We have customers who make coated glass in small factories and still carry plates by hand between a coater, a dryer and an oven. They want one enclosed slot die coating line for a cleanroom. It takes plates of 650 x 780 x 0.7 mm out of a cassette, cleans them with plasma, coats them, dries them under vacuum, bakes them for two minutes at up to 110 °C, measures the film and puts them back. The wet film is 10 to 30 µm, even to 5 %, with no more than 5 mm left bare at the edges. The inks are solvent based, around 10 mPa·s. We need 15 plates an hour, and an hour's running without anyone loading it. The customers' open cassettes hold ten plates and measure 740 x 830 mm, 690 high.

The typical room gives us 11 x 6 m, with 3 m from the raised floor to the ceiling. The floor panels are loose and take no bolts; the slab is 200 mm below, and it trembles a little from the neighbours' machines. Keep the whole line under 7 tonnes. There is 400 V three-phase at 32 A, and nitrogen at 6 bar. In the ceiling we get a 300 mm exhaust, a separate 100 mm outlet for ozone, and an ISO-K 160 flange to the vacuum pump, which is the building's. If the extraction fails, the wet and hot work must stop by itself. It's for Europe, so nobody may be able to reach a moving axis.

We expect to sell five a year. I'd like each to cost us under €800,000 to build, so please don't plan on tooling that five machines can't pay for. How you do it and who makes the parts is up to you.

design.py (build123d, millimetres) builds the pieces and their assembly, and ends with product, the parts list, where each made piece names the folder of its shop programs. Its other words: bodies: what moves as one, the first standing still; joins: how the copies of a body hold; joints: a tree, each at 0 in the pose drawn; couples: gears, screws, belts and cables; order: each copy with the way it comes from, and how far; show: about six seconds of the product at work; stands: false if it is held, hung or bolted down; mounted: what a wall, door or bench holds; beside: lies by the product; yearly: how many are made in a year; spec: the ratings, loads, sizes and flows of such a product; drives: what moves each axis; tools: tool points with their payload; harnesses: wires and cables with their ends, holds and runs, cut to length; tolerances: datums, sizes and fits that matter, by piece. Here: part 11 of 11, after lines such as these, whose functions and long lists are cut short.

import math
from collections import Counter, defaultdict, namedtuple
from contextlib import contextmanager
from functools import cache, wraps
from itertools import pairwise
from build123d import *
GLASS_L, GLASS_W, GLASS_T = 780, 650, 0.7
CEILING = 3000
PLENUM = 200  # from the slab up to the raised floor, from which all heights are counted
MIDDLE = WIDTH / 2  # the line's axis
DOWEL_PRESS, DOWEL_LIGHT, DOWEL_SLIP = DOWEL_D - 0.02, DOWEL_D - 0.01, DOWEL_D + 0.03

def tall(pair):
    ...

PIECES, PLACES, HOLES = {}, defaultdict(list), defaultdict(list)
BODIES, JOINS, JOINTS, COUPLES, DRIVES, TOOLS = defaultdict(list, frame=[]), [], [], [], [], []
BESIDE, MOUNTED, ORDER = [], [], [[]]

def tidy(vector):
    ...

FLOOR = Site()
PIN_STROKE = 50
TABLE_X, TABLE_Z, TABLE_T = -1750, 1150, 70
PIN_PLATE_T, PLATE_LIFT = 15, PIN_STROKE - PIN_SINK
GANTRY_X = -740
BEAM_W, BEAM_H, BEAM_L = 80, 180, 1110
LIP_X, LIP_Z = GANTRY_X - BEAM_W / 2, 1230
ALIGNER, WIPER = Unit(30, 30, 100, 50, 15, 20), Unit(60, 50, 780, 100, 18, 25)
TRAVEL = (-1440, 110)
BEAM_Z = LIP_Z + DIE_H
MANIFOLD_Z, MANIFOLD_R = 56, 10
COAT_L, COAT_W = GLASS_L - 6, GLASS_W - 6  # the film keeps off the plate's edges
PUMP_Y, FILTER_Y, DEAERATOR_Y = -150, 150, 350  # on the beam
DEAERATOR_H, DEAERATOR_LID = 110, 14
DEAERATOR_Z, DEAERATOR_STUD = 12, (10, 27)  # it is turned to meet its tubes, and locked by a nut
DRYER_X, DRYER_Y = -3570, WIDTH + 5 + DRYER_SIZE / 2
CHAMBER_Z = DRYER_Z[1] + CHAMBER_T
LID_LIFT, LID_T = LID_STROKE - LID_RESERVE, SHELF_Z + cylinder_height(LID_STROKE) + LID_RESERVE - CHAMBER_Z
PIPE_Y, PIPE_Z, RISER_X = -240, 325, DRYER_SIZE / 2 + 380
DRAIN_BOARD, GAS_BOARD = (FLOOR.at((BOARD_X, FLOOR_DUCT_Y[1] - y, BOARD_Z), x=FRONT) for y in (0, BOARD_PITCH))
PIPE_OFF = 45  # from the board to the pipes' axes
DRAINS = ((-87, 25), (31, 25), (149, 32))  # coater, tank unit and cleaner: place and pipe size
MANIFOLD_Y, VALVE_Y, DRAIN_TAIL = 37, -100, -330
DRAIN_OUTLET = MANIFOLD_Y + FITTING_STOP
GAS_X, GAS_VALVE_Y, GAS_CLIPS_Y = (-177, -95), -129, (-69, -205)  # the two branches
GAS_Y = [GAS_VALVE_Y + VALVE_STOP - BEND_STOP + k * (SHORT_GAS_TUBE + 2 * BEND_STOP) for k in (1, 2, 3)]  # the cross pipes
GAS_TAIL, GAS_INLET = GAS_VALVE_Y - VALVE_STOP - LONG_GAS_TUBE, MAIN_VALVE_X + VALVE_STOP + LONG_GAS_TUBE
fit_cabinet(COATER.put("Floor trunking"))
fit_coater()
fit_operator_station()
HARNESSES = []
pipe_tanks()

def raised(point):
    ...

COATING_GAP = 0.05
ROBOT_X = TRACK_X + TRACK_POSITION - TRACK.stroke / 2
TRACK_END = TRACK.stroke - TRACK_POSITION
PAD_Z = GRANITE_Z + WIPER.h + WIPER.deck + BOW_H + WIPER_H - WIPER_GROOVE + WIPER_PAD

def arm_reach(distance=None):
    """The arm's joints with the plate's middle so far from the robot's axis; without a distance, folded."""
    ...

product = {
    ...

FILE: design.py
    "pieces": PIECES,
    "bodies": BODIES,
    "joins": JOINS,
    "joints": JOINTS,
    "couples": COUPLES,
    "drives": DRIVES,
    "tools": TOOLS,
    # The modules are screwed to anchors that reach through the raised floor to the slab. The valve boards' struts are bolted to the slab,
    # and the exhaust hangs from the ceiling. Slab, raised floor and ceiling are the building's, and are not drawn.
    "stands": False,
    "mounted": MOUNTED,
    "order": ORDER[0],
    # Pairs of dowel holes are reamed to a close position, and measured
    "tolerances": {name: {"features": [{"at": tidy(Vector(hole.at) + Vector(hole.along) * 5), "position": 0.04} for hole in HOLES[name] if hole.d in (DOWEL_PRESS, DOWEL_SLIP)]}
                   for name in ("Saddle", "Gantry column", "Die beam", "Fixed die body")},
    "beside": BESIDE,  # console, computer stand and chairs: loose furniture that stands on the raised floor
    "show": [
        {"move": {"aligner 1": ALIGNER.stroke, "aligner 2": ALIGNER.stroke, "die lift": PAD_Z - LIP_Z, "track": DRYER_X - ROBOT_X}, "seconds": 0.5},
        {"move": {"aligner 1": 0, "aligner 2": 0, "wiper": WIPER.stroke, "robot turn": 90, "dryer lid": LID_LIFT, "hot plate": PIN_STROKE}, "seconds": 0.7},
        {"move": {"die lift": 0, **arm_reach(DRYER_Y - MIDDLE)}, "seconds": 0.5},
        {"move": {"gantry": TABLE_X - COAT_L / 2 - LIP_X, "wiper": 0, "robot lift": -36}, "seconds": 0.8},
        {"move": {"die lift": TABLE_Z + GLASS_T + COATING_GAP - LIP_Z, **arm_reach()}, "seconds": 0.5},
        {"move": {"gantry": TABLE_X + COAT_L / 2 - LIP_X, "dryer lid": 0, "robot turn": 0}, "seconds": 1.6, "steady": True},
        {"move": {"die lift": 0, "track": TRACK_END, "robot lift": -25}, "seconds": 0.4},
        {"move": {"gantry": 0, "pins": PIN_STROKE, "plate": PLATE_LIFT, "hot plate": 0}, "seconds": 0.6},
        {"move": arm_reach(TABLE_X - ROBOT_X - TRACK_END), "seconds": 0.6},
    ],
    # Supplies
    #   400 V, three phases, 32 A: the building, through the cabinet's top (5G6), to the terminals, the main switch and the breakers
    #   230 V, 3 x 16 A: breakers and both safety contactors, for the two racks of servo drives
    #   230 V, 16 A: breaker and heater relay, for the temperature control panel (3G2.5)
    #   230 V, 5 x 6 to 10 A: breakers, for the 24 V supply, the cabinet's fan, the filter fans, the plasma generator and the socket strip
    #   24 V, 20 A: the power supply's fused outputs, each under the rating of the thinnest core behind it: the controller's logic 4 A (0.5),
    #       its supply groups for the valve island 2 A (0.14), the pump 3 A (0.5) and the gap sensors 1 A (0.14), the drives' logic and brakes 6 A (1.5),
    #       and the field modules on the terminals' rail 12 A (2.5), which fuse each port again
    #   earth: terminals to the cabinet's door, the coater's stand, enclosure, side module (6 mm2) and console (4 mm2); hot plate and motors by their own wires
    #   dry nitrogen at 6 bar: gas board to the valve island and the flow meters (PU 10) and the gate valve with its bypass (PU 6)
    #   nitrogen at 0.5 bar: valve island to both canisters (PU 6), which push ink to the trap tank and solvent to the rinse valve (PFA 6.35)
    # Loads and inputs
    #   two linear motors 600 W: rack 1 (4G1.5 screened), with their read heads (8 x 0.25, supply on doubled cores), by the floor trunking and the gantry's chains
    #   two lift servos 400 W and their brakes: rack 1 (hybrid 4G0.75 with two screened pairs), the same way
    #   track 1500 W: rack 1 (hybrid 4G1.5); turn and lift 750 W, shoulder 200 W, elbow and wrist 100 W: rack 2 (hybrid 4G0.75); all six with brakes,
    #       by the track's chain, and from the plug box as fine wires through the hollow shafts and the lift's chain
    #   dosing pump (8 x 0.5, supply on doubled cores) and two gap sensors (4 x 0.14): controller, by the front chain
    #   valve island: controller (4 x 0.75 and Cat6); from it four level switches and the cylinders' reed switches,
    #       and hoses to pins, aligners, wiper, rinse valve, die valve, vent valves, table, fork, hot plate, dryer lid and its rod locks
    #   heater mat 2500 W, through its thermostat and fuse (3G2.5 silicone), and its sensor: temperature control panel
    #   six roof filters 150 W (3G0.75): fan controller (3G1.5), by the roof's trunking; three side filters 60 W (3G0.75): terminals
    #   plasma head 1500 W (3G1.5); ellipsometer, touch panel (2 x 0.75 and Cat6); computer (Cat6); two lamps and the ioniser (2 x 0.75): terminals
    #   two signal towers, two button stations, two mapping combs, temperature control panel, gate valve, the dryer's gauge and vent valve,
    #       and key box with pendant: IO-Link ports (3 x 0.34); the console's buttons: touch panel
    #   five stop boxes, console and pendant stops, two pairs of light curtains: safe inputs (4 x 0.5);
    #       the cabinet's door switch: controller. Its safety module takes the drives' torque off, drops both contactors and dumps the gas
    #   six guard locks (5 x 0.34): two safe inputs each, and a safe output that unlocks them at standstill
    #   heater relay's coil (0.5): controller; plasma generator (5 x 0.34): start, ready, and two safe outputs that drop with the contactors
    #   four exhaust flow switches (3 x 0.34): safe inputs. Low flow at any of them shuts die and rinse valves, stops the pump, vents the canisters,
    #       drops the heater relay and switches plasma and ioniser off
    "harnesses": HARNESSES,
    "spec": {
        "size": [9540, 5180, PLENUM + CEILING],
        "grams": 6100000,
        "volts": 400,
        "watts": 12000,
        "hot": {"Heater mat-1": 130},
        "mates": [["Corner post right-1", "slot B8"], ["Gantry rail-1", "rail 30"], ["Rail bed-1", "rail bed 30"], ["Saddle-1", "square block 30 table"],
                  ["Lift rail-1", "rail 20"], ["Gantry column-1", "rail bed 20"], ["Beam shoe-1", "square block 20 table"], ["Beam shoe-1", "nut housing 16"],
                  ["Column head-1", "FK 12 mount"], ["Motor stool-1", "servo 60 input"], ["Manifold die body-1", "G1/8 port"], ["Table hood-1", "G1/8 port"],
                  ["Console shell-1", "22 hole"]],
        "work": [{"drive": "gantry", "by": "motor", "out": "gantry", "travel": tall(TRAVEL), "newtons": 250, "rated": 600},
                 {"drive": "pins", "by": "fluid", "out": "pins", "travel": PIN_STROKE, "newtons": 50, "rated": 1500},
                 {"drive": "wiper", "by": "fluid", "out": "wiper", "travel": WIPER.stroke, "newtons": 30, "rated": 230}],
        "loads": [{"in": "Deaerator cup-1", "bar": 2}, {"in": "Manifold die body-1", "bar": 2}],
        "flows": [{"of": "ink", "bar": 2, "in": raised([GANTRY_X, MIDDLE + DEAERATOR_Y, BEAM_Z + BEAM_H + DEAERATOR_Z + DEAERATOR_H - 10]), "out": raised([LIP_X - MANIFOLD_R / 2, MIDDLE, LIP_Z + MANIFOLD_Z]), "bore": 3.5},
                  {"of": "air", "bar": -1, "in": raised([DRYER_X, DRYER_Y + PIPE_Y, CHAMBER_Z - 10]), "out": raised([DRYER_X + RISER_X, DRYER_Y + PIPE_Y, CEILING - 10]), "bore": 140},
                  {"of": "water", "bar": 0.5, "in": raised(DRAIN_BOARD.point((DRAINS[0][0], DRAIN_TAIL + 10, PIPE_OFF))), "out": raised(DRAIN_BOARD.point((DRAINS[2][0], DRAIN_OUTLET + 160, PIPE_OFF))),
                   "open": {"coater drain": 0}, "shut": {"coater drain": 90}, "bore": 18},
                  {"of": "nitrogen", "bar": 6, "in": raised(GAS_BOARD.point((GAS_INLET - 5, GAS_Y[2], PIPE_OFF))), "out": raised(GAS_BOARD.point((GAS_X[0], GAS_TAIL + 5, PIPE_OFF))),
                   "open": {"coater gas": 0}, "shut": {"coater gas": 90}, "bore": 8}],
    },
}
